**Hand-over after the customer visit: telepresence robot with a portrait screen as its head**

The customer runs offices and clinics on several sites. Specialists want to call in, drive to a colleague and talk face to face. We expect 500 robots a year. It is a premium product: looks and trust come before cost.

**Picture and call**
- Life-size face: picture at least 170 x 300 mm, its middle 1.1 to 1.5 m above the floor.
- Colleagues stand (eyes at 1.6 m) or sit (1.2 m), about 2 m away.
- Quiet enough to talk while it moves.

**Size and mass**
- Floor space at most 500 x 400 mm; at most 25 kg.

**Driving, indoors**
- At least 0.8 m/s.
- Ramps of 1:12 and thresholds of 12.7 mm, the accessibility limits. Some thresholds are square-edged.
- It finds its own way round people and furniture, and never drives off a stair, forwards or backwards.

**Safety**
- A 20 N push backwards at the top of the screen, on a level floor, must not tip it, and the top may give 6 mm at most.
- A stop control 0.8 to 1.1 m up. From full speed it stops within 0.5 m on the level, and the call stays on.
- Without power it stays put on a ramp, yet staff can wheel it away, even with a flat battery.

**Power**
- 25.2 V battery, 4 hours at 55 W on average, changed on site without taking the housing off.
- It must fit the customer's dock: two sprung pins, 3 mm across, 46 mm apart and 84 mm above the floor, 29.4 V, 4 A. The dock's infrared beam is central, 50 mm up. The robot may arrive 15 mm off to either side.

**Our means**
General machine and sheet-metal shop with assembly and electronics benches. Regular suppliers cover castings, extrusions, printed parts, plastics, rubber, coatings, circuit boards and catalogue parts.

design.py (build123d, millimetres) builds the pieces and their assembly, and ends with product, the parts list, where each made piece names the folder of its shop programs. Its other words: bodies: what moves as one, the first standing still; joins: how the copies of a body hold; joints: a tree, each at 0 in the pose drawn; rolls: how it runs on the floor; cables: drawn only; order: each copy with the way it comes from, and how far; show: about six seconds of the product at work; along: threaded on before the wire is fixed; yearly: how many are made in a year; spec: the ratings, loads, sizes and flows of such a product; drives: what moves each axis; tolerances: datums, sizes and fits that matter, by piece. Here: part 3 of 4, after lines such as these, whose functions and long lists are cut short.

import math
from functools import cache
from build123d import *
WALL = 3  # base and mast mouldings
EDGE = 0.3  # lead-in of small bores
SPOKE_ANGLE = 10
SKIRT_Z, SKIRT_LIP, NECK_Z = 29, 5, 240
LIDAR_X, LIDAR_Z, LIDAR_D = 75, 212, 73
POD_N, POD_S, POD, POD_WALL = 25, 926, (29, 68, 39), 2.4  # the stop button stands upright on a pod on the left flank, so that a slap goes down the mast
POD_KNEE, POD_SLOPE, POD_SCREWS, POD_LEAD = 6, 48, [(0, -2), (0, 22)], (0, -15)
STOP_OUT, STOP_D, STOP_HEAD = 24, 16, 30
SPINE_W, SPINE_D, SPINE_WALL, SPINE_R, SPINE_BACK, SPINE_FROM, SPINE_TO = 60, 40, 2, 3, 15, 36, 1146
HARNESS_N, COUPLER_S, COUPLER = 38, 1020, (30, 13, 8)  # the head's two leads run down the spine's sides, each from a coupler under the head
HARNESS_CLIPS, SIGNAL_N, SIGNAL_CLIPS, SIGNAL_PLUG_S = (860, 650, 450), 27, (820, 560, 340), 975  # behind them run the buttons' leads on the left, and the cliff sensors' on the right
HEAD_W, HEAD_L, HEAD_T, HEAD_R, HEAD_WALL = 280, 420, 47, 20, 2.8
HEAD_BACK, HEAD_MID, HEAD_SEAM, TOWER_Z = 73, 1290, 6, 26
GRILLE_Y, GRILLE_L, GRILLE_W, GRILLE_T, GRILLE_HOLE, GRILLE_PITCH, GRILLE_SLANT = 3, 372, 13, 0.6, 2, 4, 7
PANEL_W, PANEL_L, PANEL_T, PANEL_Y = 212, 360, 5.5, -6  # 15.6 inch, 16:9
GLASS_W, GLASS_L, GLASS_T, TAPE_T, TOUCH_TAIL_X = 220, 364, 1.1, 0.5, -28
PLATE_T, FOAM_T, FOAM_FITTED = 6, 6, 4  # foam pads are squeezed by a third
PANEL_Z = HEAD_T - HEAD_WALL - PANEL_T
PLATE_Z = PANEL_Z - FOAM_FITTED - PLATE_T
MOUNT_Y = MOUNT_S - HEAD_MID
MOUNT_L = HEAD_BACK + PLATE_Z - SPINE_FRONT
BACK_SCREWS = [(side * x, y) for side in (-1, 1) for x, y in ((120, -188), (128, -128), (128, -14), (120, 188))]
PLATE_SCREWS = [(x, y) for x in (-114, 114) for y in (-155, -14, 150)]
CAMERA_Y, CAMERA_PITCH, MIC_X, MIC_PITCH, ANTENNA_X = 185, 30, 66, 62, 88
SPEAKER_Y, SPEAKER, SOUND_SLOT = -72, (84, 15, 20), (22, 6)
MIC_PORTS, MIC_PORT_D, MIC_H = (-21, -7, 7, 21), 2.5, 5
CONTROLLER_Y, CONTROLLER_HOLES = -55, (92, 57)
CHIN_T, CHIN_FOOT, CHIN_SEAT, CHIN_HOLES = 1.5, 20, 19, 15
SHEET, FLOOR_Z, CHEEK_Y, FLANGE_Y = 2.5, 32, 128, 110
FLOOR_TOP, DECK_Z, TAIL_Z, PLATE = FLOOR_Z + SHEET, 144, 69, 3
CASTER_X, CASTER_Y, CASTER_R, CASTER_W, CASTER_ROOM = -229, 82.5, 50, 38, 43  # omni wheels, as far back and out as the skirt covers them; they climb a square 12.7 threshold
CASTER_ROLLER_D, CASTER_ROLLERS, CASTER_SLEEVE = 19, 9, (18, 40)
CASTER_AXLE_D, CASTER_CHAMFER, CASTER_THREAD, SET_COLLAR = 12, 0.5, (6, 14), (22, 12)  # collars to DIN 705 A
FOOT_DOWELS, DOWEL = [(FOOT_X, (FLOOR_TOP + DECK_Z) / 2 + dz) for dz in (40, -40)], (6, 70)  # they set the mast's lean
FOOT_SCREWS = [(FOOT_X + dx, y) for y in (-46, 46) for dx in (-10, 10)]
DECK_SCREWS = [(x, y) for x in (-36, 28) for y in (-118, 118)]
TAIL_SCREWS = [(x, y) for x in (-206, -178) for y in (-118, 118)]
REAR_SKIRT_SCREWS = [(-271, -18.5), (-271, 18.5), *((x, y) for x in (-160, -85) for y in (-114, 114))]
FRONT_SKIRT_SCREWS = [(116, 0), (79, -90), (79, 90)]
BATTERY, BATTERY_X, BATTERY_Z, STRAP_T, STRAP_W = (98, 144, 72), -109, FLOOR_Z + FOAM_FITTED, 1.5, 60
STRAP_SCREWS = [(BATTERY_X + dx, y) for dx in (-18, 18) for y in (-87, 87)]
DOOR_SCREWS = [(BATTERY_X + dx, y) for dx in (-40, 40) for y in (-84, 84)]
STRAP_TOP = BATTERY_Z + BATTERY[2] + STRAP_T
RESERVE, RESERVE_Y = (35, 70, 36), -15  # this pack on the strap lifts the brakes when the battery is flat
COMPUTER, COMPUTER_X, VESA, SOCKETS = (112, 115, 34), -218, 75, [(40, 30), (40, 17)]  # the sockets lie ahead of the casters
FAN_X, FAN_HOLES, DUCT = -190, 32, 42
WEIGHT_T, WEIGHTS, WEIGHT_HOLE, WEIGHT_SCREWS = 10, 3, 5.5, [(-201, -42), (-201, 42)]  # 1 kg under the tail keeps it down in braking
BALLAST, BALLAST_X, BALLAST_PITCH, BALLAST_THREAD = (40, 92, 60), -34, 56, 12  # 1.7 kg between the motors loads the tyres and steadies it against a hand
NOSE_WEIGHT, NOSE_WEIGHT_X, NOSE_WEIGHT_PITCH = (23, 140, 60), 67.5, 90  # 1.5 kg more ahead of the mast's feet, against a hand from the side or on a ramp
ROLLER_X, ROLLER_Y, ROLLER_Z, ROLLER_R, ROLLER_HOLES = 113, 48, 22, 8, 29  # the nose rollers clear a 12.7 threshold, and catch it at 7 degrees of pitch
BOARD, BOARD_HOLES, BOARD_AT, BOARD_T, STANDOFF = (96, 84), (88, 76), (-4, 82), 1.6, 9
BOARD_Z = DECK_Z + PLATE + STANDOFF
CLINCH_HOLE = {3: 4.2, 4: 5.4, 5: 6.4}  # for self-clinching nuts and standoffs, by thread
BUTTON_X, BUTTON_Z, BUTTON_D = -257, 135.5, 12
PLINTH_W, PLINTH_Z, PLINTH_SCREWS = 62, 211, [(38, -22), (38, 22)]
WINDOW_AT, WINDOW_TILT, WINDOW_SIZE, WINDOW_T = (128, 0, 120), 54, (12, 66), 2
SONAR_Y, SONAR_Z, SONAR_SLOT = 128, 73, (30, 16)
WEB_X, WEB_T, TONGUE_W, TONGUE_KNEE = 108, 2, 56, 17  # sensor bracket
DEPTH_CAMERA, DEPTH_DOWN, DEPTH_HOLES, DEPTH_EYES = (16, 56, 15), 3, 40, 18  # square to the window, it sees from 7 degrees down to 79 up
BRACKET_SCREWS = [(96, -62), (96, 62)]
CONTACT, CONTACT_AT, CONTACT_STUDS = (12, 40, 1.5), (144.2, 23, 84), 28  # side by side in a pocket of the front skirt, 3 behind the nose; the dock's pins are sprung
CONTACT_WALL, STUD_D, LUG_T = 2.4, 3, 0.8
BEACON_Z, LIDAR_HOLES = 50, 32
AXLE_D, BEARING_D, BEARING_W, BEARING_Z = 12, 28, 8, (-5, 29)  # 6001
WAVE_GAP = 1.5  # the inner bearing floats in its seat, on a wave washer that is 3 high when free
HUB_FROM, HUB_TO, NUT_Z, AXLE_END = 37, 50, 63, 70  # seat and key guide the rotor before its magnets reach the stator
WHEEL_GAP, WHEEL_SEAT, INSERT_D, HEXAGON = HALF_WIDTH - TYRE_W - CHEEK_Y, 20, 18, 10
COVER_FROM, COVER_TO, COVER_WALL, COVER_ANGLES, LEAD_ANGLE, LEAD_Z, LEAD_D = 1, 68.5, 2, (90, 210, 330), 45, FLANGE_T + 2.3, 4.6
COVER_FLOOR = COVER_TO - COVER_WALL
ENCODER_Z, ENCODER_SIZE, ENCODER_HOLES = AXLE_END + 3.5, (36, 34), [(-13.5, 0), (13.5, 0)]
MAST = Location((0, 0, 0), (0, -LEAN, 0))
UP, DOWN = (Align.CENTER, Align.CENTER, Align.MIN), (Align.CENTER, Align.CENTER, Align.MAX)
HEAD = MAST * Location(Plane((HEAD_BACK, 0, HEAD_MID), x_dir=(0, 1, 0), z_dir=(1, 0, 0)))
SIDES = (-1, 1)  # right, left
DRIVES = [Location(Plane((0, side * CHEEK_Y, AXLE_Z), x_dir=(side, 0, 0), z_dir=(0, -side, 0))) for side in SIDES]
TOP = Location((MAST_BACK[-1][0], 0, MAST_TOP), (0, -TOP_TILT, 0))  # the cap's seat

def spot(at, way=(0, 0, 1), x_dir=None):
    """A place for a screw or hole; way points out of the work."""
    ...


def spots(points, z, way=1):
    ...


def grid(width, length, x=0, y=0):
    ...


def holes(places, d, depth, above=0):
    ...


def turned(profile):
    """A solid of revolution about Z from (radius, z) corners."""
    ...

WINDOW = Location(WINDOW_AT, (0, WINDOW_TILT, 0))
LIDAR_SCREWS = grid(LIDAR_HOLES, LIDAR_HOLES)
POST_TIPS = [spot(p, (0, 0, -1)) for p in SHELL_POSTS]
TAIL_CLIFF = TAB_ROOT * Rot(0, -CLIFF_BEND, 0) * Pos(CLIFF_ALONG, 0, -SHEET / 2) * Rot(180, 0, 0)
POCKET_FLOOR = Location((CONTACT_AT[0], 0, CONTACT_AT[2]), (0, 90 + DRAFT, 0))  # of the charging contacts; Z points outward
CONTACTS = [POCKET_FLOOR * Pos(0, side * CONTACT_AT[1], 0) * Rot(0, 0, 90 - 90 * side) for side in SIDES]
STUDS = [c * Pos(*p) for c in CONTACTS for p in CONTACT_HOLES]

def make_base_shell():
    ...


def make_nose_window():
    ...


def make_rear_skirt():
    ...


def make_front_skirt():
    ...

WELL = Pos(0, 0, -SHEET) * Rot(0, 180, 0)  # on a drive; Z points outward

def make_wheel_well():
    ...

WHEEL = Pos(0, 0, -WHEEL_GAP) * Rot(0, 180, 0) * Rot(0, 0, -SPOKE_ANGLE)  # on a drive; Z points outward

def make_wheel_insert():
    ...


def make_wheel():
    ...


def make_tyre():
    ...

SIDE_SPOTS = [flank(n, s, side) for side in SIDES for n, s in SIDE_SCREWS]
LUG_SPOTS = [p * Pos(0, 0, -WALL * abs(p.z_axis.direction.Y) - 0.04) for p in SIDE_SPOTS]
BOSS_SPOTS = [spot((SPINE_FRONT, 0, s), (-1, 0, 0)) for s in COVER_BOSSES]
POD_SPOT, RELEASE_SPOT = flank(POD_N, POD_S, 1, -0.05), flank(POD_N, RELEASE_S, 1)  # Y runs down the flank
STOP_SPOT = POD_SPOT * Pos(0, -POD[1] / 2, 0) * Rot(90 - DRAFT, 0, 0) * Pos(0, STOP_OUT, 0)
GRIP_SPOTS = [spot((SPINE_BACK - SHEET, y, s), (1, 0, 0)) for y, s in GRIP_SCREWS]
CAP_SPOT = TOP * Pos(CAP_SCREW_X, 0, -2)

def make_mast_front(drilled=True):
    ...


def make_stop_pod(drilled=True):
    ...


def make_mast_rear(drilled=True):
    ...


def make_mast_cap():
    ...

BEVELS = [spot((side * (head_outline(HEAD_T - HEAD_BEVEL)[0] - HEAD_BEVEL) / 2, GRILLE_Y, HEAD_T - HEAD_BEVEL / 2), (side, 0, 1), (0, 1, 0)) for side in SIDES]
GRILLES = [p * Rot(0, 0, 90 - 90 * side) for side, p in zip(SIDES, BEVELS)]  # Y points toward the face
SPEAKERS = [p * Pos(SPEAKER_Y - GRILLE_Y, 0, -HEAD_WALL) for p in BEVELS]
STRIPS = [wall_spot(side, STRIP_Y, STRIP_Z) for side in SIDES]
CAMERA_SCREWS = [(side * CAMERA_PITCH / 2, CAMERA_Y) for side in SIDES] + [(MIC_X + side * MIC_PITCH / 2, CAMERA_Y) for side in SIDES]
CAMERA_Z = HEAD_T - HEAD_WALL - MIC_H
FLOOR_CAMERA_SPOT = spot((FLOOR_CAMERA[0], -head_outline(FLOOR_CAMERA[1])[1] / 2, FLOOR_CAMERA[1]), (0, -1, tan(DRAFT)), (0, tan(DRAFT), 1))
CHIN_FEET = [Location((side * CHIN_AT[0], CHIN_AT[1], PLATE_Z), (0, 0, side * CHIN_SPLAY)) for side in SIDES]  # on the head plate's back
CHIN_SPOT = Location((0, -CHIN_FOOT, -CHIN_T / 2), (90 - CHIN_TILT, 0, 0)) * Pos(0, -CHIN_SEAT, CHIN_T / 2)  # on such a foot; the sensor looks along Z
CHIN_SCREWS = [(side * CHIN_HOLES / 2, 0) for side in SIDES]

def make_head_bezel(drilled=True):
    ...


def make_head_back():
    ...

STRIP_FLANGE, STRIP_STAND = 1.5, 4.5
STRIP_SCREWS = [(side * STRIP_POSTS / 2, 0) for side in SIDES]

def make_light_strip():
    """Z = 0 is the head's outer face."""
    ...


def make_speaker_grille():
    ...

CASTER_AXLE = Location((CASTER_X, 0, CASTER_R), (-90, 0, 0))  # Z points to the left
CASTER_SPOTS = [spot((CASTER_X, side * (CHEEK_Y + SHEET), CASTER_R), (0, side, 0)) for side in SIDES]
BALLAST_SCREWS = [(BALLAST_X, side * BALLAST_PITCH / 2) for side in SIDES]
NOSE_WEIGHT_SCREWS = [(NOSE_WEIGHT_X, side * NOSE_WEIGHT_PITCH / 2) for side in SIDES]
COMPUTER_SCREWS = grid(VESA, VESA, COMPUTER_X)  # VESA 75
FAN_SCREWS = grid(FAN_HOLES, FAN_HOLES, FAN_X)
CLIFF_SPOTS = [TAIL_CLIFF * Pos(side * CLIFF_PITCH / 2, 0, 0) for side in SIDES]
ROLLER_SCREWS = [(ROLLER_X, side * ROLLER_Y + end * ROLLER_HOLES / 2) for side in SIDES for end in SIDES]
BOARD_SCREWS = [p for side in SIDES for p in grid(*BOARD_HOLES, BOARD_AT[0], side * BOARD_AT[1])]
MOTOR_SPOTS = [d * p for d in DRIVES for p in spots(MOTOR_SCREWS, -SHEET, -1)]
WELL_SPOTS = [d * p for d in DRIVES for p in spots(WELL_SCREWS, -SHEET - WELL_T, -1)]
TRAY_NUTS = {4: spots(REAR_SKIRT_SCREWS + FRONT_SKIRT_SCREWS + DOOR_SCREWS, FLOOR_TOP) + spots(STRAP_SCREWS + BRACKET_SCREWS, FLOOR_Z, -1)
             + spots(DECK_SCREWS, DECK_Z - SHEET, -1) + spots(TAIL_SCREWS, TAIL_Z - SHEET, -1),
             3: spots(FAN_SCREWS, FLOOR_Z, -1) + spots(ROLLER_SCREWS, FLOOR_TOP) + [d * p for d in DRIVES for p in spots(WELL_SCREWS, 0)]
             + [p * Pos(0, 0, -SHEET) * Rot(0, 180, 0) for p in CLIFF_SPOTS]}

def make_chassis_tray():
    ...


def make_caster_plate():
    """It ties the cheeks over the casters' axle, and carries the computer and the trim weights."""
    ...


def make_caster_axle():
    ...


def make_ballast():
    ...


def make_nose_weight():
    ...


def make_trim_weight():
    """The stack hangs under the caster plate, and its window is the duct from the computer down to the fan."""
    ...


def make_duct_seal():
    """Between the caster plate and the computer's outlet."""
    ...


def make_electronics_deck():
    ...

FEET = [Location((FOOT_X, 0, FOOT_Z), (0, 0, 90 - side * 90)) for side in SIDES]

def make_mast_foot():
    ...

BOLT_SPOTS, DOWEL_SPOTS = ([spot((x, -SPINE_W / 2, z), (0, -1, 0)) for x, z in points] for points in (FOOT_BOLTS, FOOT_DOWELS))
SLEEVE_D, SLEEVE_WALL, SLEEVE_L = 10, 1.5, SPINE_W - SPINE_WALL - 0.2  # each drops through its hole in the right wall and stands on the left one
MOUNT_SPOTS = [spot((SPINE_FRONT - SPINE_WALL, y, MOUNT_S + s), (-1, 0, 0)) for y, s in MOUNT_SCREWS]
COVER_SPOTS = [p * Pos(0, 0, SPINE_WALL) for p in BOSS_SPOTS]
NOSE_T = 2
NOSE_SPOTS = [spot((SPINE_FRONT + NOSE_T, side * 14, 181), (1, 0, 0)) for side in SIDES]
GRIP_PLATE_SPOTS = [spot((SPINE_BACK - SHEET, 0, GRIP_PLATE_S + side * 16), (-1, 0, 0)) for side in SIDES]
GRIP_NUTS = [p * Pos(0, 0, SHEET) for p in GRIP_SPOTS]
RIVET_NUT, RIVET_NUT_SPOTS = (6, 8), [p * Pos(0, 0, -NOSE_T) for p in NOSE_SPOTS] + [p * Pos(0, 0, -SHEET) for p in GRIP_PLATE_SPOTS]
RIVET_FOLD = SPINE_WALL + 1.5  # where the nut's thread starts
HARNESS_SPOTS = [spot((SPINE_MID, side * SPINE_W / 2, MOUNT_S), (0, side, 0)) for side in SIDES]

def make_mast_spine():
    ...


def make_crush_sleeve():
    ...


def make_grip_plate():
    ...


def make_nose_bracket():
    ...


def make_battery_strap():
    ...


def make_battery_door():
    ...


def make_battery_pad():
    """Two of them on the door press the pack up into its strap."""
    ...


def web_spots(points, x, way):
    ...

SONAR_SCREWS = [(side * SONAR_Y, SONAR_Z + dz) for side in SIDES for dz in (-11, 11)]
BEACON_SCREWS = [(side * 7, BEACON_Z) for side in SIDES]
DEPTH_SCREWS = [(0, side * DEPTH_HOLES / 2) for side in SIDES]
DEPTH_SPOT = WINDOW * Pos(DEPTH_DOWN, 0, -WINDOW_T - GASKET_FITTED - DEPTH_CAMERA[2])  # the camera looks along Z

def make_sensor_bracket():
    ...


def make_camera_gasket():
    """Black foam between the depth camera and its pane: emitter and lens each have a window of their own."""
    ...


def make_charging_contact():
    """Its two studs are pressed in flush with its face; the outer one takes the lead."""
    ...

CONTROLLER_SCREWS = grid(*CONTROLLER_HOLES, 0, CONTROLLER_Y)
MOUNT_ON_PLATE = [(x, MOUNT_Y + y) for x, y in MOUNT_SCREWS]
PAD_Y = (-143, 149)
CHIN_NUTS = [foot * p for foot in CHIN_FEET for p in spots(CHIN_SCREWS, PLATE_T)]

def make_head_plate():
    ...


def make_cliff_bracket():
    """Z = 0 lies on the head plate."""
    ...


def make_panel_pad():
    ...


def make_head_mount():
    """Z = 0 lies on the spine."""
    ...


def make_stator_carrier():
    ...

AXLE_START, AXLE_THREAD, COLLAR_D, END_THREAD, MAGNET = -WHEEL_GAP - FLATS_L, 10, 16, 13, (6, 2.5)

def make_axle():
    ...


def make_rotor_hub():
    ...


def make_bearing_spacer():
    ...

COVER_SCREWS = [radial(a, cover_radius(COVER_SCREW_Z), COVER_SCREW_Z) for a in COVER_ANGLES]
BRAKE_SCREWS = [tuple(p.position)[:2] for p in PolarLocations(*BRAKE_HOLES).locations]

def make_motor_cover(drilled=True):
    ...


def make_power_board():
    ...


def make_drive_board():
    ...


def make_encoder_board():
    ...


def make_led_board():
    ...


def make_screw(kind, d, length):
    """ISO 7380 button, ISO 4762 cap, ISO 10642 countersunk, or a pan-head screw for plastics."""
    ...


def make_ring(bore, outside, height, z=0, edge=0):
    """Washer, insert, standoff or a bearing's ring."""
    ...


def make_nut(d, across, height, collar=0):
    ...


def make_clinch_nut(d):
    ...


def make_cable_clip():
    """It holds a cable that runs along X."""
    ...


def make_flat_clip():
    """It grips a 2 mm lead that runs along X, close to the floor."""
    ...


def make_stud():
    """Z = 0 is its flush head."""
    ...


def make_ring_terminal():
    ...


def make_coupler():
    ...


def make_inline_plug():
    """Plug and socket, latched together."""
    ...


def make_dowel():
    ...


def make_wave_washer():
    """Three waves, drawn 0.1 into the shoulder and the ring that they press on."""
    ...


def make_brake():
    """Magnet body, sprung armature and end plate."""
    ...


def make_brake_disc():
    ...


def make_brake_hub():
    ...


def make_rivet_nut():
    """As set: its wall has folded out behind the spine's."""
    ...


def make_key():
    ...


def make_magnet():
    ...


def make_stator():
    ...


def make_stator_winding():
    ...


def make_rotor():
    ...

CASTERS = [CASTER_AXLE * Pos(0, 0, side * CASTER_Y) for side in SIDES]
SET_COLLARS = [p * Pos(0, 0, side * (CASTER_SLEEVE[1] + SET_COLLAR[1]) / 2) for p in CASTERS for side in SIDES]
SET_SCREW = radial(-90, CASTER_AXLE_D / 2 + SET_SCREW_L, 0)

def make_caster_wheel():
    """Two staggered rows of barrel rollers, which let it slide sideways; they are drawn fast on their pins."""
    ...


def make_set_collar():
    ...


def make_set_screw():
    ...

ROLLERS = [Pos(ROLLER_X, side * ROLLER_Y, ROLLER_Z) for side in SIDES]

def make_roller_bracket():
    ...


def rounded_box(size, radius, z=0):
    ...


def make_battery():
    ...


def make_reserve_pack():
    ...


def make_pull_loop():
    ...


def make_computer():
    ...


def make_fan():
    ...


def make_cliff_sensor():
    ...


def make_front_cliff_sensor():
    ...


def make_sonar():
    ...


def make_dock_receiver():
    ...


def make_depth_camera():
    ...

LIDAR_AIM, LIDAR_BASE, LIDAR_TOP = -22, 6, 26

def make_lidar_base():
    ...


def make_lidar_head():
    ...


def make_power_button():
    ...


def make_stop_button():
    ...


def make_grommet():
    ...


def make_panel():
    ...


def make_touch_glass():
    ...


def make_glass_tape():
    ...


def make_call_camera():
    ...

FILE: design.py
def make_microphone_array():
    with BuildPart() as array:
        add(rounded_box((MIC_PITCH + 8, 10, 1.6), 1, -1.6))
        with Locations([(x, 0) for x in MIC_PORTS]):  # capsules in rubber boots that reach the bezel
            Cylinder(3.5, MIC_H, align=UP)
        holes(spots([(x, 0) for x in MIC_PORTS], MIC_H), MIC_PORT_D + 1, 1)
        holes(spots([(side * MIC_PITCH / 2, 0) for side in SIDES], 0), 2.5, 1.6)
    return array.part


def make_floor_camera():
    with BuildPart() as camera:
        with BuildSketch(), Locations((4.5, 0)):
            RectangleRounded(23, 16, 3)
        extrude(amount=3.5)
        add(turned([(0, -18), (6, -18), (6, 0), (4, 3), (4, 5.5), (2.5, 7.5), (0, 7.5)]))
    return camera.part


def make_speaker():
    """Z = 0 is its adhesive gasket."""
    with BuildPart() as speaker:
        add(rounded_box(SPEAKER, 3, -SPEAKER[2]))
        with BuildSketch():
            SlotOverall(SPEAKER[0] - 8, SPEAKER[1] - 4)
        extrude(amount=-2, mode=Mode.SUBTRACT)
    return speaker.part


def make_display_controller():
    with BuildPart() as controller:
        add(rounded_box((CONTROLLER_HOLES[0] + 8, CONTROLLER_HOLES[1] + 8, BOARD_T), 2))
        for x, y, size in ((0, 0, (22, 22, 4)), (-10, -26, (15, 12, 8)), (12, -26, (10, 12, 8)), (0, 28, (36, 6, 5)), (-44, 0, (7, 30, 7)), (44, 0, (7, 30, 7))):
            with Locations((x, y, 0)):
                Box(*size, align=UP)
        holes(spots(grid(*CONTROLLER_HOLES), BOARD_T), 3.2, BOARD_T)
    return controller.part


def make_antenna():
    return rounded_box((40, 10, 1), 1)


# ---- Where the copies sit

FLIP = Rot(0, 180, 0)
SHAFTS = [d * Rot(0, 0, SPOKE_ANGLE) for d in DRIVES]
BEARINGS = [d * Pos(0, 0, z) for d in DRIVES for z in BEARING_Z]
LIDAR = Pos(LIDAR_X, 0, LIDAR_Z)
BUTTON = Pos(BUTTON_X, 0, BUTTON_Z)
LED_Z = -HEAD_WALL - STRIP_FLANGE - STRIP_STAND - BOARD_T
CONTROLLER_Z = PLATE_Z + PLATE_T - PLATE - STANDOFF
REAR_INSERTS = [*LUG_SPOTS, CAP_SPOT * Pos(0, 0, -0.3)]
CLINCH_NUTS = {  # by thread and sheet
    3: {"Chassis tray-1": TRAY_NUTS[3], "Grip plate-1": [MAST * p for p in GRIP_NUTS], "Nose bracket-1": spots(PLINTH_SCREWS, PLINTH_Z - WALL - NOSE_T, -1),
        "Head plate-1": [HEAD * p for p in CHIN_NUTS]},
    4: {"Chassis tray-1": TRAY_NUTS[4]},
    5: {"Mast foot-1": spots(FOOT_SCREWS[:2], FLOOR_TOP + SHEET) + spots(FOOT_SCREWS[:2], DECK_Z - SHEET, -1),
        "Mast foot-2": spots(FOOT_SCREWS[2:], FLOOR_TOP + SHEET) + spots(FOOT_SCREWS[2:], DECK_Z - SHEET, -1), "Caster plate-1": spots(WEIGHT_SCREWS, TAIL_Z + PLATE)}}
NUTS = {d: [(sheet, p) for sheet, places in sheets.items() for p in places] for d, sheets in CLINCH_NUTS.items()}
WEIGHT_Z = TAIL_Z - WEIGHTS * WEIGHT_T
TAIL_LEAD_X, TAIL_LEAD_Y, FAN_LEAD_Y, DECK_LEAD_X, DECK_LEAD_Y = -168, 104, 27, -46, 46  # where leads run on the floor and under the deck
COUPLERS = [MAST * spot((HARNESS_N, side * SPINE_W / 2, COUPLER_S), (0, side, 0), (0, 0, 1)) for side in SIDES]
CLIPS = ([spot((-125, side * TAIL_LEAD_Y, FLOOR_TOP), x_dir=(1, 0, 0)) for side in SIDES]
         + [spot((DECK_LEAD_X, 5, DECK_Z), (0, 0, -1), (0, 1, 0)), spot((-22, DECK_LEAD_Y, DECK_Z), (0, 0, -1), (1, 0, 0))]
         + [MAST * spot((at, side * SPINE_W / 2, s), (0, side, 0), (0, 0, 1))
            for side, at, heights in ((-1, HARNESS_N, HARNESS_CLIPS), (1, HARNESS_N, HARNESS_CLIPS), (1, SIGNAL_N, SIGNAL_CLIPS), (-1, SIGNAL_N, SIGNAL_CLIPS)) for s in heights])
FLAT_CLIPS = ([spot((TAIL_LEAD_X, side * y, FLOOR_TOP), x_dir=(0, 1, 0)) for side in SIDES for y in (TAIL_LEAD_Y - 14, FAN_LEAD_Y + 14)]
              + [spot((x, -FAN_LEAD_Y, FLOOR_TOP), x_dir=(1, 0, 0)) for x in (TAIL_LEAD_X - 14, CASTER_X)])  # they keep the leads of fan and cliff sensor from the casters
SIGNAL_PLUG = MAST * spot((SIGNAL_N, -SPINE_W / 2, SIGNAL_PLUG_S), (0, -1, 0), (0, 0, 1))
CHIN_SENSORS = [HEAD * foot * CHIN_SPOT for foot in CHIN_FEET]
STUD_SEATS = [p * Pos(0, 0, -CONTACT_WALL) * FLIP for p in STUDS]  # inside the skirt; the second and the fourth take a lead
NUT_H = 2.4
TERMINALS = [p * Pos(0, 0, NUT_H) for p in STUD_SEATS[1::2]]

def on(frame, places):
    return [frame * p for p in places]


if __name__ == "__main__":
    m3x6, m3x8, m3x10, m4x8, m4x10, m5x8, m5x12 = (make_screw("button", d, length) for d, length in ((3, 6), (3, 8), (3, 10), (4, 8), (4, 10), (5, 8), (5, 12)))
    small_screw, insert, standoff = make_screw("tapping", 2.2, 6.5), make_ring(3, 4, 4, -4), make_ring(3, CLINCH_HOLE[3], PLATE + STANDOFF)
    wheel, tyre, well, carrier, axle, hub, spacer, cover = make_wheel(), make_tyre(), make_wheel_well(), make_stator_carrier(), make_axle(), make_rotor_hub(), make_bearing_spacer(), make_motor_cover()
    stator, winding, rotor, foot, contact, strip, grille = make_stator(), make_stator_winding(), make_rotor(), make_mast_foot(), make_charging_contact(), make_light_strip(), make_speaker_grille()
    assembly = Compound(children=[
        Location() * make_chassis_tray(),  # Chassis tray-1
        *[p * make_clinch_nut(3) for _, p in NUTS[3]],  # Clinch nut M3
        *[p * make_clinch_nut(4) for _, p in NUTS[4]],  # Clinch nut M4
        *[p * make_clinch_nut(5) for _, p in NUTS[5]],  # Clinch nut M5
        *[p * make_cable_clip() for p in CLIPS],  # Cable clip
        *[p * make_flat_clip() for p in FLAT_CLIPS],  # Flat cable clip
        *[d * carrier for d in DRIVES],  # Stator carrier
        *[p * make_ring(17.7, BEARING_D, BEARING_W, edge=0.3) for p in BEARINGS],  # Bearing outer ring
        *[p * make_ring(AXLE_D, 17.1, BEARING_W, edge=0.3) for p in BEARINGS],  # Bearing inner ring
        *[d * Pos(0, 0, BEARING_Z[0] + BEARING_W) * spacer for d in DRIVES],  # Bearing spacer
        *[d * Pos(0, 0, BEARING_Z[1] - WAVE_GAP) * make_wave_washer() for d in DRIVES],  # Wave washer
        *[p * axle for p in SHAFTS],  # Axle
        *[p * make_key() for p in SHAFTS],  # Key
        *[d * stator for d in DRIVES],  # Stator
        *[d * winding for d in DRIVES],  # Stator winding
        *[p * rotor for p in SHAFTS],  # Rotor
        *[p * hub for p in SHAFTS],  # Rotor hub
        *[p * Pos(0, 0, HUB_TO) * make_brake_hub() for p in SHAFTS],  # Brake hub
        *[p * Pos(0, 0, NUT_Z) * make_nut(AXLE_THREAD, 16, 5) for p in SHAFTS],  # Axle nut, thread lock
        *[p * Pos(0, 0, AXLE_END + 0.5 - MAGNET[1]) * make_magnet() for p in SHAFTS],  # Encoder magnet
        *[d * cover for d in DRIVES],  # Motor cover
        *[d * Pos(0, 0, COVER_FLOOR) * make_brake() for d in DRIVES],  # Brake
        *[p * Pos(0, 0, COVER_FLOOR) * make_brake_disc() for p in SHAFTS],  # Brake disc
        *[d * p * m3x6 for d in DRIVES for p in spots(BRAKE_SCREWS, COVER_TO)],  # Brake screw, nylon patch lock
        *[d * p * m3x8 for d in DRIVES for p in COVER_SCREWS],  # Motor cover screw
        *[d * Pos(0, 0, ENCODER_Z + BOARD_T) * FLIP * make_encoder_board() for d in DRIVES],  # Encoder board
        *[d * p * small_screw for d in DRIVES for p in spots(ENCODER_HOLES, ENCODER_Z + BOARD_T)],  # Encoder screw
        *[p * m4x10 for p in MOTOR_SPOTS],  # Motor screw, thread lock
        *[d * WELL * well for d in DRIVES],  # Wheel well
        *[p * m3x6 for p in WELL_SPOTS],  # Well screw
        *[d * WHEEL * wheel for d in DRIVES],  # Wheel
        *[d * WHEEL * make_wheel_insert() for d in DRIVES],  # Wheel insert
        *[d * WHEEL * tyre for d in DRIVES],  # Tyre
        *[d * WHEEL * Pos(0, 0, WHEEL_SEAT) * make_ring(5.3, 15, 1.2) for d in DRIVES],  # Wheel washer
        *[d * WHEEL * Pos(0, 0, WHEEL_SEAT + 1.2) * m5x12 for d in DRIVES],  # Wheel screw, thread lock
        Pos(0, 0, TAIL_Z) * make_caster_plate(),  # Caster plate-1
        *[p * m4x8 for p in spots(TAIL_SCREWS, TAIL_Z + PLATE)],  # Tail screw
        CASTER_AXLE * make_caster_axle(),  # Caster axle-1
        *[p * make_ring(CASTER_AXLE_D + 0.04, *CASTER_SLEEVE, -CASTER_SLEEVE[1] / 2, EDGE) for p in CASTERS],  # Caster sleeve
        *[p * make_caster_wheel() for p in CASTERS],  # Caster wheel
        *[p * make_set_collar() for p in SET_COLLARS],  # Caster collar
        *[p * SET_SCREW * make_set_screw() for p in SET_COLLARS],  # Collar screw, thread lock
        *[p * make_screw("button", 6, 12) for p in CASTER_SPOTS],  # Caster screw, thread lock
        Pos(BALLAST_X, 0, FLOOR_TOP) * make_ballast(),  # Ballast-1
        Pos(NOSE_WEIGHT_X, 0, FLOOR_TOP) * make_nose_weight(),  # Nose weight-1
        *[p * m5x12 for p in spots(BALLAST_SCREWS + NOSE_WEIGHT_SCREWS, FLOOR_Z, -1)],  # Ballast screw, thread lock
        *[Pos(0, 0, WEIGHT_Z + k * WEIGHT_T) * make_trim_weight() for k in range(WEIGHTS)],  # Trim weight
        *[p * make_screw("button", 5, 35) for p in spots(WEIGHT_SCREWS, WEIGHT_Z, -1)],  # Weight screw, thread lock
        Pos(FAN_X, 0, TAIL_Z + PLATE) * make_duct_seal(),  # Duct seal-1
        Pos(COMPUTER_X, 0, TAIL_Z + PLATE) * make_computer(),  # Computer-1
        *[p * m4x8 for p in spots(COMPUTER_SCREWS, TAIL_Z, -1)],  # Computer screw
        Pos(FAN_X, 0, FLOOR_TOP) * make_fan(),  # Fan-1
        *[p * make_screw("button", 3, 14) for p in spots(FAN_SCREWS, FLOOR_TOP + 10)],  # Fan screw
        TAIL_CLIFF * make_cliff_sensor(),  # Cliff sensor-1
        *[p * Pos(0, 0, 1.5) * m3x6 for p in CLIFF_SPOTS],  # Cliff sensor screw
        *[p * make_roller_bracket() for p in ROLLERS],  # Roller bracket
        *[p * Rot(90, 0, 0) * make_ring(4.1, 2 * ROLLER_R, 14, -7, 0.8) for p in ROLLERS],  # Nose roller
        *[p * m3x6 for p in spots(ROLLER_SCREWS, FLOOR_Z - 1.5, -1)],  # Roller screw, thread lock
        Pos(0, 0, FLOOR_Z - SHEET) * make_battery_door(),  # Battery door-1
        *[p * m4x8 for p in spots(DOOR_SCREWS, FLOOR_Z - SHEET, -1)],  # Door screw
        *[Pos(BATTERY_X + side * 18, 0, FLOOR_Z) * make_battery_pad() for side in SIDES],  # Battery pad
        Pos(BATTERY_X, 0, BATTERY_Z) * make_battery(),  # Battery-1
        Pos(BATTERY_X, 0, BATTERY_Z) * make_pull_loop(),  # Battery loop-1
        Location() * make_battery_strap(),  # Battery strap-1
        Pos(BATTERY_X, RESERVE_Y, STRAP_TOP) * make_reserve_pack(),  # Reserve pack-1
        *[p * m4x8 for p in spots(STRAP_SCREWS, FLOOR_TOP + STRAP_T)],  # Strap screw
        COUPLERS[0] * make_coupler(),  # Head coupler-1
        COUPLERS[1] * make_inline_plug(),  # Head plug-1
        SIGNAL_PLUG * make_inline_plug(),  # Sensor plug-1
        MAST * make_mast_spine(),  # Mast spine-1
        *[p * make_rivet_nut() for p in on(MAST, RIVET_NUT_SPOTS)],  # Rivet nut
        *[p * foot for p in FEET],  # Mast foot
        *[p * Pos(0, 0, SPINE_WALL - SPINE_W + SLEEVE_L / 2) * make_crush_sleeve() for p in BOLT_SPOTS],  # Crush sleeve
        *[p * Pos(0, 0, -(SPINE_W + DOWEL[1]) / 2) * make_dowel() for p in DOWEL_SPOTS],  # Spine dowel
        *[p * Pos(0, 0, SHEET) * make_screw("cap", 6, 75) for p in BOLT_SPOTS],  # Spine bolt
        *[p * Pos(0, 0, -SPINE_W - SHEET) * FLIP * make_nut(6, 10, 5.2, 1.8) for p in BOLT_SPOTS],  # Spine nut
        *[p * m5x8 for p in spots(FOOT_SCREWS, FLOOR_Z, -1) + spots(FOOT_SCREWS, DECK_Z + PLATE)],  # Foot screw, thread lock
        *[p * make_grommet() for p in on(MAST, HARNESS_SPOTS)],  # Grommet
        Pos(0, 0, DECK_Z) * make_electronics_deck(),  # Electronics deck-1
        *[p * m4x8 for p in spots(DECK_SCREWS, DECK_Z + PLATE)],  # Deck screw
        *[p * standoff for p in spots(BOARD_SCREWS, DECK_Z)],  # Deck standoff
        Pos(BOARD_AT[0], -BOARD_AT[1], BOARD_Z) * make_drive_board(),  # Drive board-1
        Pos(*BOARD_AT, BOARD_Z) * make_power_board(),  # Power board-1
        *[p * m3x6 for p in spots(BOARD_SCREWS, BOARD_Z + BOARD_T)],  # Board screw
        Location() * make_nose_bracket(),  # Nose bracket-1
        MAST * make_grip_plate(),  # Grip plate-1
        *[p * m4x10 for p in on(MAST, NOSE_SPOTS + GRIP_PLATE_SPOTS)],  # Spine screw
        Location() * make_rear_skirt(),  # Rear skirt-1
        Location() * make_front_skirt(),  # Front skirt-1
        *[p * m4x8 for p in spots(REAR_SKIRT_SCREWS + FRONT_SKIRT_SCREWS, SKIRT_Z, -1)],  # Skirt screw, nylon patch lock
        Location() * make_sensor_bracket(),  # Sensor bracket-1
        *[p * m4x8 for p in spots(BRACKET_SCREWS, FLOOR_TOP + WEB_T)],  # Bracket screw
        DEPTH_SPOT * make_depth_camera(),  # Depth camera-1
        DEPTH_SPOT * Pos(0, 0, DEPTH_CAMERA[2]) * make_camera_gasket(),  # Camera gasket-1
        *[Location((WEB_X, side * SONAR_Y, SONAR_Z), (0, 90, 0)) * make_sonar() for side in SIDES],  # Sonar
        Location((WEB_X, 0, BEACON_Z), (0, 90, 0)) * make_dock_receiver(),  # Dock receiver-1
        *[p * m3x6 for p in on(DEPTH_SPOT, spots(DEPTH_SCREWS, -WEB_T, -1)) + web_spots(SONAR_SCREWS + BEACON_SCREWS, WEB_X - WEB_T, -1)],  # Sensor screw
        *[p * contact for p in CONTACTS],  # Charging contact
        *[p * Pos(0, 0, CONTACT[2]) * FLIP * make_stud() for p in STUDS],  # Contact stud
        *[p * make_nut(3, 5.5, NUT_H) for p in STUD_SEATS[1::2]],  # Terminal nut
        *[p * make_ring_terminal() for p in TERMINALS],  # Ring terminal
        *[p * make_nut(3, 5.5, NUT_H, 1.6) for p in STUD_SEATS[::2] + [t * Pos(0, 0, LUG_T) for t in TERMINALS]],  # Contact nut
        Location() * make_base_shell(),  # Base shell-1
        WINDOW * Pos(0, 0, -WINDOW_T) * make_nose_window(),  # Nose window-1
        BUTTON * make_power_button(),  # Power button-1
        BUTTON * Pos(0, 0, -WALL - 2) * make_nut(BUTTON_D, 14, 2),  # Button nut-1
        LIDAR * make_lidar_base(),  # Lidar base-1
        LIDAR * Rot(0, 0, LIDAR_AIM) * make_lidar_head(),  # Lidar head-1
        *[p * m3x6 for p in on(LIDAR, spots(LIDAR_SCREWS, -WALL, -1))],  # Lidar screw
        *[p * m3x8 for p in spots(PLINTH_SCREWS, PLINTH_Z)],  # Plinth screw
        *[p * Pos(0, 0, 2.5) * make_screw("tapping", 4.2, 16) for p in POST_TIPS],  # Shell screw
        MAST * make_mast_front(),  # Mast front cover-1
        *[p * make_ring(4, 5, 5, -5) for p in on(MAST, BOSS_SPOTS)],  # Cover insert
        *[p * m4x8 for p in on(MAST, COVER_SPOTS)],  # Cover screw
        MAST * make_mast_rear(),  # Mast rear cover-1
        *[p * insert for p in on(MAST, REAR_INSERTS)],  # Lug insert
        *[p * Pos(0, 0, -0.09) * make_screw("countersunk", 3, 8) for p in on(MAST, SIDE_SPOTS)],  # Side screw
        MAST * POD_SPOT * make_stop_pod(),  # Stop pod-1
        *[p * m3x10 for p in on(MAST * POD_SPOT, spots(POD_SCREWS, POD_WALL))],  # Pod screw
        *[p * make_nut(3, 5.5, NUT_H, 1.6) for p in on(MAST * POD_SPOT, spots(POD_SCREWS, -WALL, -1))],  # Pod nut
        MAST * STOP_SPOT * make_stop_button(),  # Stop button-1
        MAST * STOP_SPOT * Pos(0, 0, -POD_WALL - 3) * make_nut(STOP_D, 19, 3),  # Stop nut-1
        MAST * RELEASE_SPOT * make_power_button(),  # Brake release button-1
        MAST * RELEASE_SPOT * Pos(0, 0, -WALL - 2) * make_nut(BUTTON_D, 14, 2),  # Button nut-2
        *[p * Pos(0, 0, -2) * FLIP * m3x6 for p in on(MAST, GRIP_SPOTS)],  # Grip screw
        MAST * TOP * make_mast_cap(),  # Mast cap-1
        MAST * CAP_SPOT * Pos(0, 0, 2.5) * m3x6,  # Cap screw-1
        HEAD * make_head_bezel(),  # Head bezel-1
        *[p * insert for p in on(HEAD, spots(BACK_SCREWS, TOWER_Z, -1) + spots(PLATE_SCREWS, PLATE_Z + PLATE_T, -1))],  # Head insert
        HEAD * Pos(0, PANEL_Y, HEAD_T - GLASS_T - TAPE_T) * make_glass_tape(),  # Glass tape-1
        HEAD * Pos(0, PANEL_Y, HEAD_T - GLASS_T) * make_touch_glass(),  # Touch glass-1
        HEAD * Pos(0, PANEL_Y, PANEL_Z) * make_panel(),  # Display panel-1
        *[p * Pos(0, 0, -GRILLE_T - 0.1) * grille for p in on(HEAD, GRILLES)],  # Speaker grille
        *[p * strip for p in on(HEAD, STRIPS)],  # Light strip
        *[p * Pos(0, 0, LED_Z) * make_led_board() for p in on(HEAD, STRIPS)],  # LED board
        *[p * q * small_screw for p in on(HEAD, STRIPS) for q in spots(STRIP_SCREWS, LED_Z, -1)],  # LED board screw
        HEAD * Pos(0, CAMERA_Y, CAMERA_Z) * make_call_camera(),  # Call camera-1
        HEAD * Pos(MIC_X, CAMERA_Y, CAMERA_Z) * make_microphone_array(),  # Microphone array-1
        *[p * small_screw for p in on(HEAD, spots(CAMERA_SCREWS, CAMERA_Z - 1.6, -1))],  # Camera screw
        HEAD * FLOOR_CAMERA_SPOT * make_floor_camera(),  # Floor camera-1
        HEAD * Pos(0, 0, PLATE_Z) * make_head_plate(),  # Head plate-1
        *[p * make_cliff_bracket() for p in on(HEAD, CHIN_FEET)],  # Cliff bracket
        *[p * make_front_cliff_sensor() for p in CHIN_SENSORS],  # Front cliff sensor
        *[p * q * m3x6 for p in CHIN_SENSORS for q in spots(CHIN_SCREWS, -CHIN_T, -1)],  # Front cliff screw
        *[p * q * m3x10 for p in on(HEAD, CHIN_FEET) for q in spots(CHIN_SCREWS, -CHIN_T, -1)],  # Cliff bracket screw
        *[HEAD * Pos(0, y, PLATE_Z + PLATE_T) * make_panel_pad() for y in PAD_Y],  # Panel pad
        *[p * m3x10 for p in on(HEAD, spots(PLATE_SCREWS, PLATE_Z, -1))],  # Plate screw
        *[p * standoff for p in on(HEAD, spots(CONTROLLER_SCREWS, PLATE_Z + PLATE_T, -1))],  # Head standoff
        HEAD * Pos(0, CONTROLLER_Y, CONTROLLER_Z) * FLIP * make_display_controller(),  # Display controller-1
        *[p * m3x6 for p in on(HEAD, spots(CONTROLLER_SCREWS, CONTROLLER_Z - BOARD_T, -1))],  # Controller screw
        *[p * make_speaker() for p in on(HEAD, SPEAKERS)],  # Speaker
        HEAD * Pos(0, MOUNT_Y, PLATE_Z - MOUNT_L) * make_head_mount(),  # Head mount-1
        *[p * make_screw("button", 5, 14) for p in on(HEAD, spots(MOUNT_ON_PLATE, PLATE_Z + PLATE_T)) + on(MAST, MOUNT_SPOTS)],  # Mount screw, nylon patch lock
        HEAD * make_head_back(),  # Head back-1
        *[HEAD * Pos(side * ANTENNA_X, CAMERA_Y, HEAD_WALL) * make_antenna() for side in SIDES],  # Antenna
        *[p * m3x6 for p in on(HEAD, spots(BACK_SCREWS, TOWER_Z - 2, -1))],  # Back screw
    ])


# ---- The product


def n(name, *numbers):
    """Names of copies: n("Screw", 1, 4) is Screw-1 to Screw-4."""
    return [f"{name}-{k}" for k in range(numbers[0], numbers[-1] + 1)]


def way(frame, direction=(0, 0, 1)):
    return [round(v, 5) for v in (frame * Pos(direction)).position - frame.position]


def put(copies, direction=(0, 0, 1), travel=30):
    return {"put": [copies] if isinstance(copies, str) else copies, "from": list(direction), "travel": travel}


def each(name, places, first=1, travel=15):
    """One step a copy, along its own axis."""
    return [put(f"{name}-{first + k}", way(p), travel) for k, p in enumerate(places)]


def group(name, first, *further):
    return {"group": name, "steps": [{"put": [first]}, *further]}


def made(folder, material, finish):
    return {"folder": folder, "material": material, "finish": finish}


def bought(name, finish, grams, material, threads=()):
    return {"bought": name, "finish": finish, "grams": grams, "material": material, "threads": list(threads)}


def tapped(points, d, pitch, depth, start=0):
    return [{"male": False, "d": d, "pitch": pitch, "from": [x, y, start], "to": [x, y, depth]} for x, y in points]


def drive_steps(k):
    d, inward = DRIVES[k - 1], way(DRIVES[k - 1])
    outward = [-v for v in inward]
    return [
        group(f"rotor {k}", f"Rotor hub-{k}", put(f"Rotor-{k}", outward)),
        group(f"cover {k}", f"Motor cover-{k}", put([f"Brake-{k}", f"Brake disc-{k}"], outward, 70), put(n("Brake screw, nylon patch lock", 3 * k - 2, 3 * k), inward)),
        group(f"drive {k}", f"Stator carrier-{k}",
              put([f"Bearing outer ring-{2 * k - 1}", f"Bearing inner ring-{2 * k - 1}"], outward), put(f"Axle-{k}", outward, 90), put(f"Bearing spacer-{k}", inward, 80), put(f"Wave washer-{k}", inward, 50),
              put([f"Bearing outer ring-{2 * k}", f"Bearing inner ring-{2 * k}"], inward, 50), put(f"Key-{k}", way(SHAFTS[k - 1], (1, 0, 0)), 60),
              put([f"Stator-{k}", f"Stator winding-{k}"], inward, 60), put(f"@rotor {k}", inward, 60), put(f"Brake hub-{k}", inward), put(f"Axle nut, thread lock-{k}", inward), put(f"Encoder magnet-{k}", inward),
              put(f"@cover {k}", inward, 80), *each("Motor cover screw", on(d, COVER_SCREWS), 3 * k - 2), put(f"Encoder board-{k}", inward), put(n("Encoder screw", 2 * k - 1, 2 * k), inward)),
        {"put": [f"@drive {k}"], "path": [[50 * v for v in inward], [0, 0, 130]]},
        put(n("Motor screw, thread lock", 4 * k - 3, 4 * k), outward), put(f"Wheel well-{k}", outward, 40), put(n("Well screw", 2 * k - 1, 2 * k), outward)]


def wheel_steps(k):
    outward = way(DRIVES[k - 1], (0, 0, -1))
    return [group(f"wheel {k}", f"Wheel insert-{k}", put(f"Wheel-{k}", outward, 40), put(f"Tyre-{k}", outward, 40)),
            put(f"@wheel {k}", outward, 50), put(f"Wheel washer-{k}", outward), put(f"Wheel screw, thread lock-{k}", outward, 40)]


def strip_steps(k):
    inward = way(HEAD * STRIPS[k - 1], (0, 0, -1))
    return group(f"light {k}", f"Light strip-{k}", put(f"LED board-{k}", inward), put(n("LED board screw", 2 * k - 1, 2 * k), inward))


def caster_steps(k):
    side, inner, outer = (RIGHT, 2, 1) if k == 1 else (LEFT, 3, 4)
    return [put(f"Caster collar-{inner}", side, 90), put([f"Caster sleeve-{k}", f"Caster wheel-{k}"], side, 80), put(f"Caster collar-{outer}", side)]


def chin_steps(k):
    sensor, screws = CHIN_SENSORS[k - 1], (2 * k - 1, 2 * k)
    return [group(f"cliff {k}", f"Cliff bracket-{k}", put(f"Front cliff sensor-{k}", way(sensor)), put(n("Front cliff screw", *screws), way(sensor, BELOW), 10)),
            put(f"@cliff {k}", BACK), put(n("Cliff bracket screw", *screws), BACK)]


AHEAD, BACK, ALONG = way(MAST, (1, 0, 0)), way(MAST, (-1, 0, 0)), way(MAST)
BELOW, FORE, AFT, LEFT, RIGHT = (0, 0, -1), (1, 0, 0), (-1, 0, 0), (0, 1, 0), (0, -1, 0)
STOP, STOP_POD, RELEASE = on(MAST, (STOP_SPOT, POD_SPOT, RELEASE_SPOT))
OUTSIDE, INSIDE = way(POCKET_FLOOR), way(POCKET_FLOOR, BELOW)
NUT_WAYS = {f"Clinch nut M{d}-{k}": tuple(way(p)) for d, nuts in NUTS.items() for k, (_, p) in enumerate(nuts, 1)}
NUT_SHEETS = {f"Clinch nut M{d}-{k}": sheet for d, nuts in NUTS.items() for k, (sheet, _) in enumerate(nuts, 1)}
CLINCHED = {sheet: [c for c in NUT_SHEETS if NUT_SHEETS[c] == sheet] for sheet in NUT_SHEETS.values()}


def clinch(sheet):
    """A sheet's nuts, one step for each side from which they are pressed."""
    return [put([c for c in CLINCHED[sheet] if NUT_WAYS[c] == side], side, 10) for side in sorted({NUT_WAYS[c] for c in CLINCHED[sheet]})]


ORDER = [
    {"put": ["Chassis tray-1"]}, *clinch("Chassis tray-1"), *drive_steps(1), *drive_steps(2),
    put("Fan-1"), put(n("Fan screw", 1, 4)), put("Cliff sensor-1", way(TAIL_CLIFF)), *each("Cliff sensor screw", CLIFF_SPOTS), put([*n("Cable clip", 1, 2), *n("Flat cable clip", 1, 6)]),
    group("casters", "Caster axle-1", *caster_steps(1), *caster_steps(2), put(n("Collar screw, thread lock", 1, 4))),
    put("@casters", travel=120), *each("Caster screw, thread lock", CASTER_SPOTS), put("Ballast-1", travel=120), put(n("Ballast screw, thread lock", 1, 2), BELOW),
    *(put([f"Roller bracket-{k}", f"Nose roller-{k}"], BELOW) for k in (1, 2)), put(n("Roller screw, thread lock", 1, 4), BELOW),
    group("tail", "Caster plate-1", *clinch("Caster plate-1"), put("Duct seal-1"), put("Computer-1"), put(n("Computer screw", 1, 4), BELOW),
          *(put(f"Trim weight-{k}", BELOW, 70) for k in range(WEIGHTS, 0, -1)), put(n("Weight screw, thread lock", 1, 2), BELOW, 40)),
    put("@tail", travel=150), put(n("Tail screw", 1, 4)),
    put("Battery strap-1", travel=120), put(n("Strap screw", 1, 4)), put("Reserve pack-1"),
    *(group(f"foot {k}", f"Mast foot-{k}", *clinch(f"Mast foot-{k}")) for k in (1, 2)),
    group("post", "Mast spine-1", put(n("Rivet nut", 1, 2), AHEAD), put(n("Rivet nut", 3, 4), BACK), put(n("Spine dowel", 1, 2), RIGHT, 70), put(n("Crush sleeve", 1, 4), RIGHT, 70),
          put("@foot 1", RIGHT), put("@foot 2", LEFT), put(n("Spine bolt", 1, 4), RIGHT, 80), put(n("Spine nut", 1, 4), LEFT)),
    {"put": ["@post"], "path": [[0, 0, 5], [40, 0, 0], [0, 0, 130]]}, put(n("Foot screw, thread lock", 1, 4), BELOW),
    put("Nose weight-1", travel=120), put(n("Ballast screw, thread lock", 3, 4), BELOW),
    group("deck", "Electronics deck-1", put(n("Deck standoff", 1, 8), BELOW), put(n("Cable clip", 3, 4), BELOW)),

    put("@deck", ALONG, 1020), put(n("Deck screw", 1, 4)), put(n("Foot screw, thread lock", 5, 8)), put(["Drive board-1", "Power board-1"]), put(n("Board screw", 1, 8)),
    group("nose", "Nose bracket-1", *clinch("Nose bracket-1")), group("grip", "Grip plate-1", *clinch("Grip plate-1")),
    put("@nose", AHEAD), put(n("Spine screw", 1, 2), AHEAD), put("@grip", BACK), put(n("Spine screw", 3, 4), BACK),
    *(group(f"contact {k}", f"Charging contact-{k}", put(n("Contact stud", 2 * k - 1, 2 * k), OUTSIDE)) for k in (1, 2)),
    group("front skirt", "Front skirt-1", put("@contact 1", OUTSIDE), put("@contact 2", OUTSIDE), put(n("Terminal nut", 1, 2), INSIDE), put(n("Ring terminal", 1, 2), INSIDE), put(n("Contact nut", 1, 4), INSIDE)),
    put("Rear skirt-1", BELOW, 120), put("@front skirt", BELOW, 130), put(n("Skirt screw, nylon patch lock", 1, 9), BELOW),
    group("sensors", "Sensor bracket-1", put("Depth camera-1", way(DEPTH_SPOT)), put(n("Sensor screw", 1, 2), way(DEPTH_SPOT, BELOW)), put("Camera gasket-1", way(DEPTH_SPOT)),
          put([*n("Sonar", 1, 2), "Dock receiver-1"], FORE), put(n("Sensor screw", 3, 8), AFT)),
    {"put": ["@sensors"], "path": [[-8, 0, 0], [0, 0, 130]]}, put(n("Bracket screw", 1, 2)),
    group("shell", "Base shell-1", put("Nose window-1", way(WINDOW, (0, 0, -1)), 40), put("Power button-1"), put("Button nut-1", BELOW),
          put(["Lidar base-1", "Lidar head-1"]), put(n("Lidar screw", 1, 4), BELOW)),
    {"put": ["@shell"], "path": [[0, 0, 130], [1000 * v for v in ALONG]]}, put(n("Shell screw", 1, 4), BELOW, 120), put(n("Plinth screw", 1, 2)),
    *wheel_steps(1), *wheel_steps(2),
    put(["Grommet-1", "Head coupler-1", "Sensor plug-1", *n("Cable clip", 5, 7), *n("Cable clip", 14, 16)], RIGHT), put(["Grommet-2", "Head plug-1", *n("Cable clip", 8, 13)], LEFT),
    group("stop", "Stop pod-1", put("Stop button-1", way(STOP)), {"put": ["Stop nut-1"], "path": [[-20 * v for v in way(STOP)], [-50 * v for v in way(STOP_POD)]]}),
    group("front cover", "Mast front cover-1", put(n("Cover insert", 1, 3), BACK), put("@stop", way(STOP_POD)), put(n("Pod screw", 1, 2), way(STOP_POD), 50), put(n("Pod nut", 1, 2), way(STOP_POD, BELOW)),
          put("Brake release button-1", way(RELEASE)), put("Button nut-2", way(RELEASE, BELOW))),
    put("@front cover", AHEAD, 150), put(n("Cover screw", 1, 3), BACK, 60),
    strip_steps(1), strip_steps(2),
    group("frame", "Head plate-1", *clinch("Head plate-1"), put(n("Head standoff", 1, 4), AHEAD), put("Head mount-1", BACK), put(n("Mount screw, nylon patch lock", 1, 4), AHEAD), put(n("Panel pad", 1, 2), AHEAD),
          put("Display controller-1", BACK), put(n("Controller screw", 1, 4), BACK), *chin_steps(1), *chin_steps(2)),
    group("back", "Head back-1", put(n("Antenna", 1, 2), AHEAD)),
    group("head", "Head bezel-1", put(n("Head insert", 1, 14), BACK), put("Glass tape-1", AHEAD), put("Touch glass-1", AHEAD),
          *each("Speaker grille", on(HEAD, BEVELS)), *each("Speaker", [HEAD * p * FLIP for p in SPEAKERS], travel=40),
          *({"put": [f"@light {k}"], "path": [[8 * v for v in way(HEAD * STRIPS[k - 1], (0, 0, -1))], [40 * v for v in BACK]]} for k in (1, 2)),
          put("Floor camera-1", way(HEAD * FLOOR_CAMERA_SPOT)), put(["Display panel-1", "Call camera-1", "Microphone array-1"], BACK, 50), put(n("Camera screw", 1, 4), BACK),
          put("@frame", BACK, 50), put(n("Plate screw", 1, 6), BACK), put("@back", BACK), put(n("Back screw", 1, 8), BACK)),
    put("@head", AHEAD, 40), put(n("Mount screw, nylon patch lock", 5, 8), BACK, 60),
    group("rear cover", "Mast rear cover-1", *each("Lug insert", on(MAST, REAR_INSERTS))),
    put("@rear cover", BACK, 110), *each("Side screw", on(MAST, SIDE_SPOTS)), put(n("Grip screw", 1, 4), BACK, 80),
    put("Mast cap-1", way(MAST * TOP), 8), put("Cap screw-1", way(MAST * TOP)),
    group("door", "Battery door-1", put(n("Battery pad", 1, 2))), group("pack", "Battery-1", put("Battery loop-1", BELOW)), put("@pack", BELOW, 90), put("@door", BELOW), put(n("Door screw", 1, 4), BELOW),
]

WHITE, BLACK, POWDER = "#f2f2f2 plastic", "#29292b plastic", "black paint"
MOTOR = "frameless brushless outer-rotor motor 80 x 20, 24 V 120 W, 3 N m rated, 6 N m peak, with a thermistor in its winding"
CASTER = "double omni wheel 100 x 38 with 18 rubber rollers, on ball bearings and a sleeve of 12 mm bore, 30 kg"
BRAKE = "spring-applied brake 60 x 15, 24 V 5 W, 1.5 N m"
ROLLER = "rigid castor 16 mm with nylon roller, 18 high, 50 kg"
SCANNER = "360 degree lidar scanner 5 V 2.5 W with its brushless motor and encoder"
POWER_THREAD, STOP_THREAD = ([{"male": True, "d": d, "pitch": pitch, "from": [0, 0, 0], "to": [0, 0, -16]}] for d, pitch in ((BUTTON_D, 0.75), (STOP_D, 1)))
SCREWS = {
    "ISO7380 M3x6": ["Well screw", "Cliff sensor screw", "Board screw", "Sensor screw", "Lidar screw", "Cap screw", "Grip screw", "Controller screw", "Back screw",
                     "Brake screw, nylon patch lock", "Roller screw, thread lock", "Front cliff screw"],
    "ISO7380 M3x8": ["Motor cover screw", "Plinth screw"], "ISO7380 M3x10": ["Pod screw", "Plate screw", "Cliff bracket screw"], "ISO7380 M3x14": ["Fan screw"],
    "ISO7380 M4x8": ["Tail screw", "Computer screw", "Strap screw", "Deck screw", "Skirt screw, nylon patch lock", "Bracket screw", "Cover screw", "Door screw"],
    "ISO7380 M4x10": ["Motor screw, thread lock", "Spine screw"], "ISO7380 M5x8": ["Foot screw, thread lock"], "ISO7380 M5x12": ["Wheel screw, thread lock", "Ballast screw, thread lock"],
    "ISO7380 M5x14": ["Mount screw, nylon patch lock"], "ISO7380 M6x12": ["Caster screw, thread lock"], "ISO4026 M6x6": ["Collar screw, thread lock"], "STUD M3x12": ["Contact stud"], "ISO4032 M3": ["Terminal nut"],
    **{f"CLINCH M{d}": [f"Clinch nut M{d}"] for d in CLINCH_HOLE}, "ISO4762 M6x75": ["Spine bolt"], "ISO2338 6x70": ["Spine dowel"], "ISO7380 M5x35": ["Weight screw, thread lock"], "ISO10642 M3x8": ["Side screw"],
    "TAPPING 2.2x6.5": ["Encoder screw", "LED board screw", "Camera screw"], "TAPPING 4.2x16": ["Shell screw"],
    "ISO7040 M6": ["Spine nut"], "ISO10511 M3": ["Contact nut", "Pod nut"], "ISO4035 M10x1": ["Axle nut, thread lock"], "INSERT M3x4": ["Lug insert", "Head insert"], "INSERT M4x5": ["Cover insert"],
    "STANDOFF M3x12": ["Deck standoff", "Head standoff"], "BEARING 6001": ["Bearing outer ring", "Bearing inner ring"],
    "MAGNET 6x2.5": ["Encoder magnet"],  # it is ordered magnetised across its diameter
}
BLACKENED = ("Side screw", "Motor screw, thread lock", "Well screw", "Cap screw", "Grip screw", "Plinth screw", "Back screw", "Skirt screw, nylon patch lock", "Wheel screw, thread lock")

PIECES = {
    "Base shell": made("base_shell", "ABS", WHITE), "Rear skirt": made("rear_skirt", "ABS", BLACK), "Front skirt": made("front_skirt", "ABS", BLACK),
    "Wheel well": made("wheel_well", "ABS", BLACK), "Nose window": made("nose_window", "acrylic", "#4a4a4e plastic"),
    "Wheel": made("wheel", "PA6-GF30", "#222224 plastic"), "Tyre": made("tyre", "rubber NR", "black rubber"),
    "Mast front cover": made("mast_front", "ABS", WHITE), "Mast rear cover": made("mast_rear", "ABS", WHITE), "Mast cap": made("mast_cap", "ABS", WHITE),
    "Head bezel": made("head_bezel", "PC-ABS", BLACK), "Head back": made("head_back", "PC-ABS", BLACK), "Light strip": made("light_strip", "PC", "#c9a91e plastic"),
    "Speaker grille": made("speaker_grille", "steel DC01", POWDER), "Motor cover": made("motor_cover", "PC-ABS", BLACK),
    "Chassis tray": made("chassis_tray", "mild steel S235", POWDER), "Caster plate": made("caster_plate", "mild steel S235", POWDER), "Mast foot": made("mast_foot", "mild steel S235", POWDER),
    "Battery strap": made("battery_strap", "steel DC01", "zinc steel"), "Sensor bracket": made("sensor_bracket", "steel DC01", POWDER), "Nose bracket": made("nose_bracket", "steel DC01", "zinc steel"),
    "Grip plate": made("grip_plate", "mild steel S235", "zinc steel"), "Electronics deck": made("electronics_deck", "aluminium 5052-H32", "aluminium"), "Head plate": made("head_plate", "aluminium 5052-H32", "aluminium"),
    "Battery door": made("battery_door", "mild steel S235", POWDER), "Battery pad": made("battery_pad", "foam", "dark grey foam"), "Panel pad": made("panel_pad", "foam", "dark grey foam"),
    "Charging contact": made("charging_contact", "brass C260", "nickel"), "Camera gasket": made("camera_gasket", "foam", "black foam"), "Stop pod": made("stop_pod", "ABS", WHITE),
    "Caster axle": made("caster_axle", "stainless steel 303", "stainless steel"), "Ballast": made("ballast", "mild steel S235", "zinc steel"), "Cliff bracket": made("cliff_bracket", "steel DC01", "zinc steel"),
    "Mast spine": made("mast_spine", "aluminium 6063-T6", "aluminium"), "Crush sleeve": made("crush_sleeve", "aluminium 6061-T6", "aluminium"), "Head mount": made("head_mount", "aluminium 6061-T6", "aluminium"),
    "Stator carrier": made("stator_carrier", "aluminium 6061-T6", "aluminium"), "Rotor hub": made("rotor_hub", "aluminium 6061-T6", "aluminium"),
    "Axle": {**made("axle", "stainless steel 303", "stainless steel"), "threads": [{"male": True, "d": AXLE_THREAD, "pitch": 1, "from": [0, 0, AXLE_END], "to": [0, 0, NUT_Z + 1]}]},
    "Bearing spacer": made("bearing_spacer", "stainless steel 303", "stainless steel"), "Wheel insert": made("wheel_insert", "brass C360", "brass"),
    "Nose weight": made("nose_weight", "mild steel S235", "zinc steel"),
    "Trim weight": made("trim_weight", "mild steel S235", "zinc steel"), "Duct seal": made("duct_seal", "foam", "dark grey foam"),
    **{name: made(name.lower().replace(" ", "_"), "FR4", "green plastic") for name in ("Power board", "Drive board", "Encoder board", "LED board")},
    **{name: {"bought": size, **({"finish": "blackened steel"} if name in BLACKENED else {})} for size, names in SCREWS.items() for name in names},
    "Key": bought("parallel key DIN 6885 A 4 x 4 x 22", "steel", 2.6, "steel C45"),
    "Wave washer": {**bought("wave spring washer for a 28 mm bearing, 0.3 thick, 3 high when free", "blackened steel", 0.5, "spring steel"), "flexible": True},
    "Brake": bought(BRAKE, "zinc steel", 220, "mild steel S235", tapped(BRAKE_SCREWS, 3, 0.5, -6)), "Brake disc": bought(BRAKE, "#4a4038 plastic", 8, "phenolic laminate"),
    "Brake hub": bought("square brake hub 20 x 13 with keyed 12 mm bore", "steel", 28, "steel C45"),
    "Roller bracket": bought(ROLLER, "zinc steel", 16, "steel DC01"), "Nose roller": bought(ROLLER, "black plastic", 3, "PA6"),
    "Battery loop": bought("adhesive webbing pull loop 14 x 1", "black fabric", 2, "fabric"),
    "Rivet nut": {**bought("blind rivet nut M4, knurled, with a flush head", "zinc steel", 1, "mild steel S235", tapped([(0, 0)], 4, 0.7, -RIVET_NUT[1], -RIVET_FOLD)), "set": True},
    "Wheel washer": bought("large washer ISO 7093 5.3 x 15 x 1.2", "blackened steel", 1.4, "mild steel S235"),
    "Stator": bought(MOTOR, "steel", 350, "electrical steel M270-35A"), "Stator winding": bought(MOTOR, "copper", 190, "copper"),
    "Rotor": bought("magnet ring of the " + MOTOR, "steel", 290, "mild steel S235"),
    "Caster sleeve": bought(CASTER, "steel", 45, "steel C45"), "Caster wheel": bought(CASTER, "dark grey rubber", 245, "PA6"),
    "Caster collar": bought("shaft collar DIN 705 A 12", "zinc steel", 24, "free-cutting steel 11SMnPb30",
                            [{"male": False, "d": 6, "pitch": 1, "from": [0, -SET_COLLAR[0] / 2, 0], "to": [0, -CASTER_AXLE_D / 2, 0]}]),
    "Ring terminal": bought("crimp ring terminal M3 for 1 mm2, DIN 46234", "nickel", 0.6, "copper"),
    "Battery": bought("lithium-ion battery pack 25.2 V 11.6 Ah 292 Wh with protection board, thermal fuse, thermistor and XT30 socket", "#2458b8 plastic", 2000, "PVC"),
    "Reserve pack": bought("lithium primary battery pack 24 V 1.5 Ah of eight CR123A cells, with lead", "white plastic", 140, "PVC"),
    "Computer": bought("mini computer 12 V 25 W with Wi-Fi", "dark grey paint", 560, "aluminium 6061-T6", tapped(grid(VESA, VESA), 4, 0.7, 7)),
    "Fan": bought("fan 40 x 10, 12 V 1 W", "black plastic", 16, "PBT-GF30"),
    "Cliff sensor": bought("infrared time-of-flight distance sensor 5 V, 1.2 m", "black plastic", 4, "ABS"),
    "Front cliff sensor": bought("infrared time-of-flight distance sensor 5 V 0.35 W, 2 degree beam, 0.2 to 8 m, 100 Hz", "black plastic", 5, "ABS", tapped(CHIN_SCREWS, 3, 0.5, 5.5)),
    "Sonar": bought("ultrasonic range sensor 5 V", "black plastic", 9, "ABS", tapped([(-11, 0), (11, 0)], 3, 0.5, 5)),
    "Dock receiver": bought("infrared docking receiver 5 V", "black plastic", 5, "ABS", tapped([(0, y) for y, _ in BEACON_SCREWS], 3, 0.5, 5)),
    "Depth camera": bought("time-of-flight depth camera 106 x 86 degrees, USB 5 V 2 W", "dark grey paint", 20, "aluminium 6061-T6", tapped(DEPTH_SCREWS, 3, 0.5, 5)),
    "Lidar base": bought(SCANNER, "#1e1e20 plastic", 90, "ABS", tapped(LIDAR_SCREWS, 3, 0.5, 4.5)), "Lidar head": bought(SCANNER, "#1e1e20 plastic", 90, "ABS"),
    "Power button": bought("momentary push switch 12 mm, 36 V 2 A", "stainless steel", 9, "stainless steel 304", POWER_THREAD),
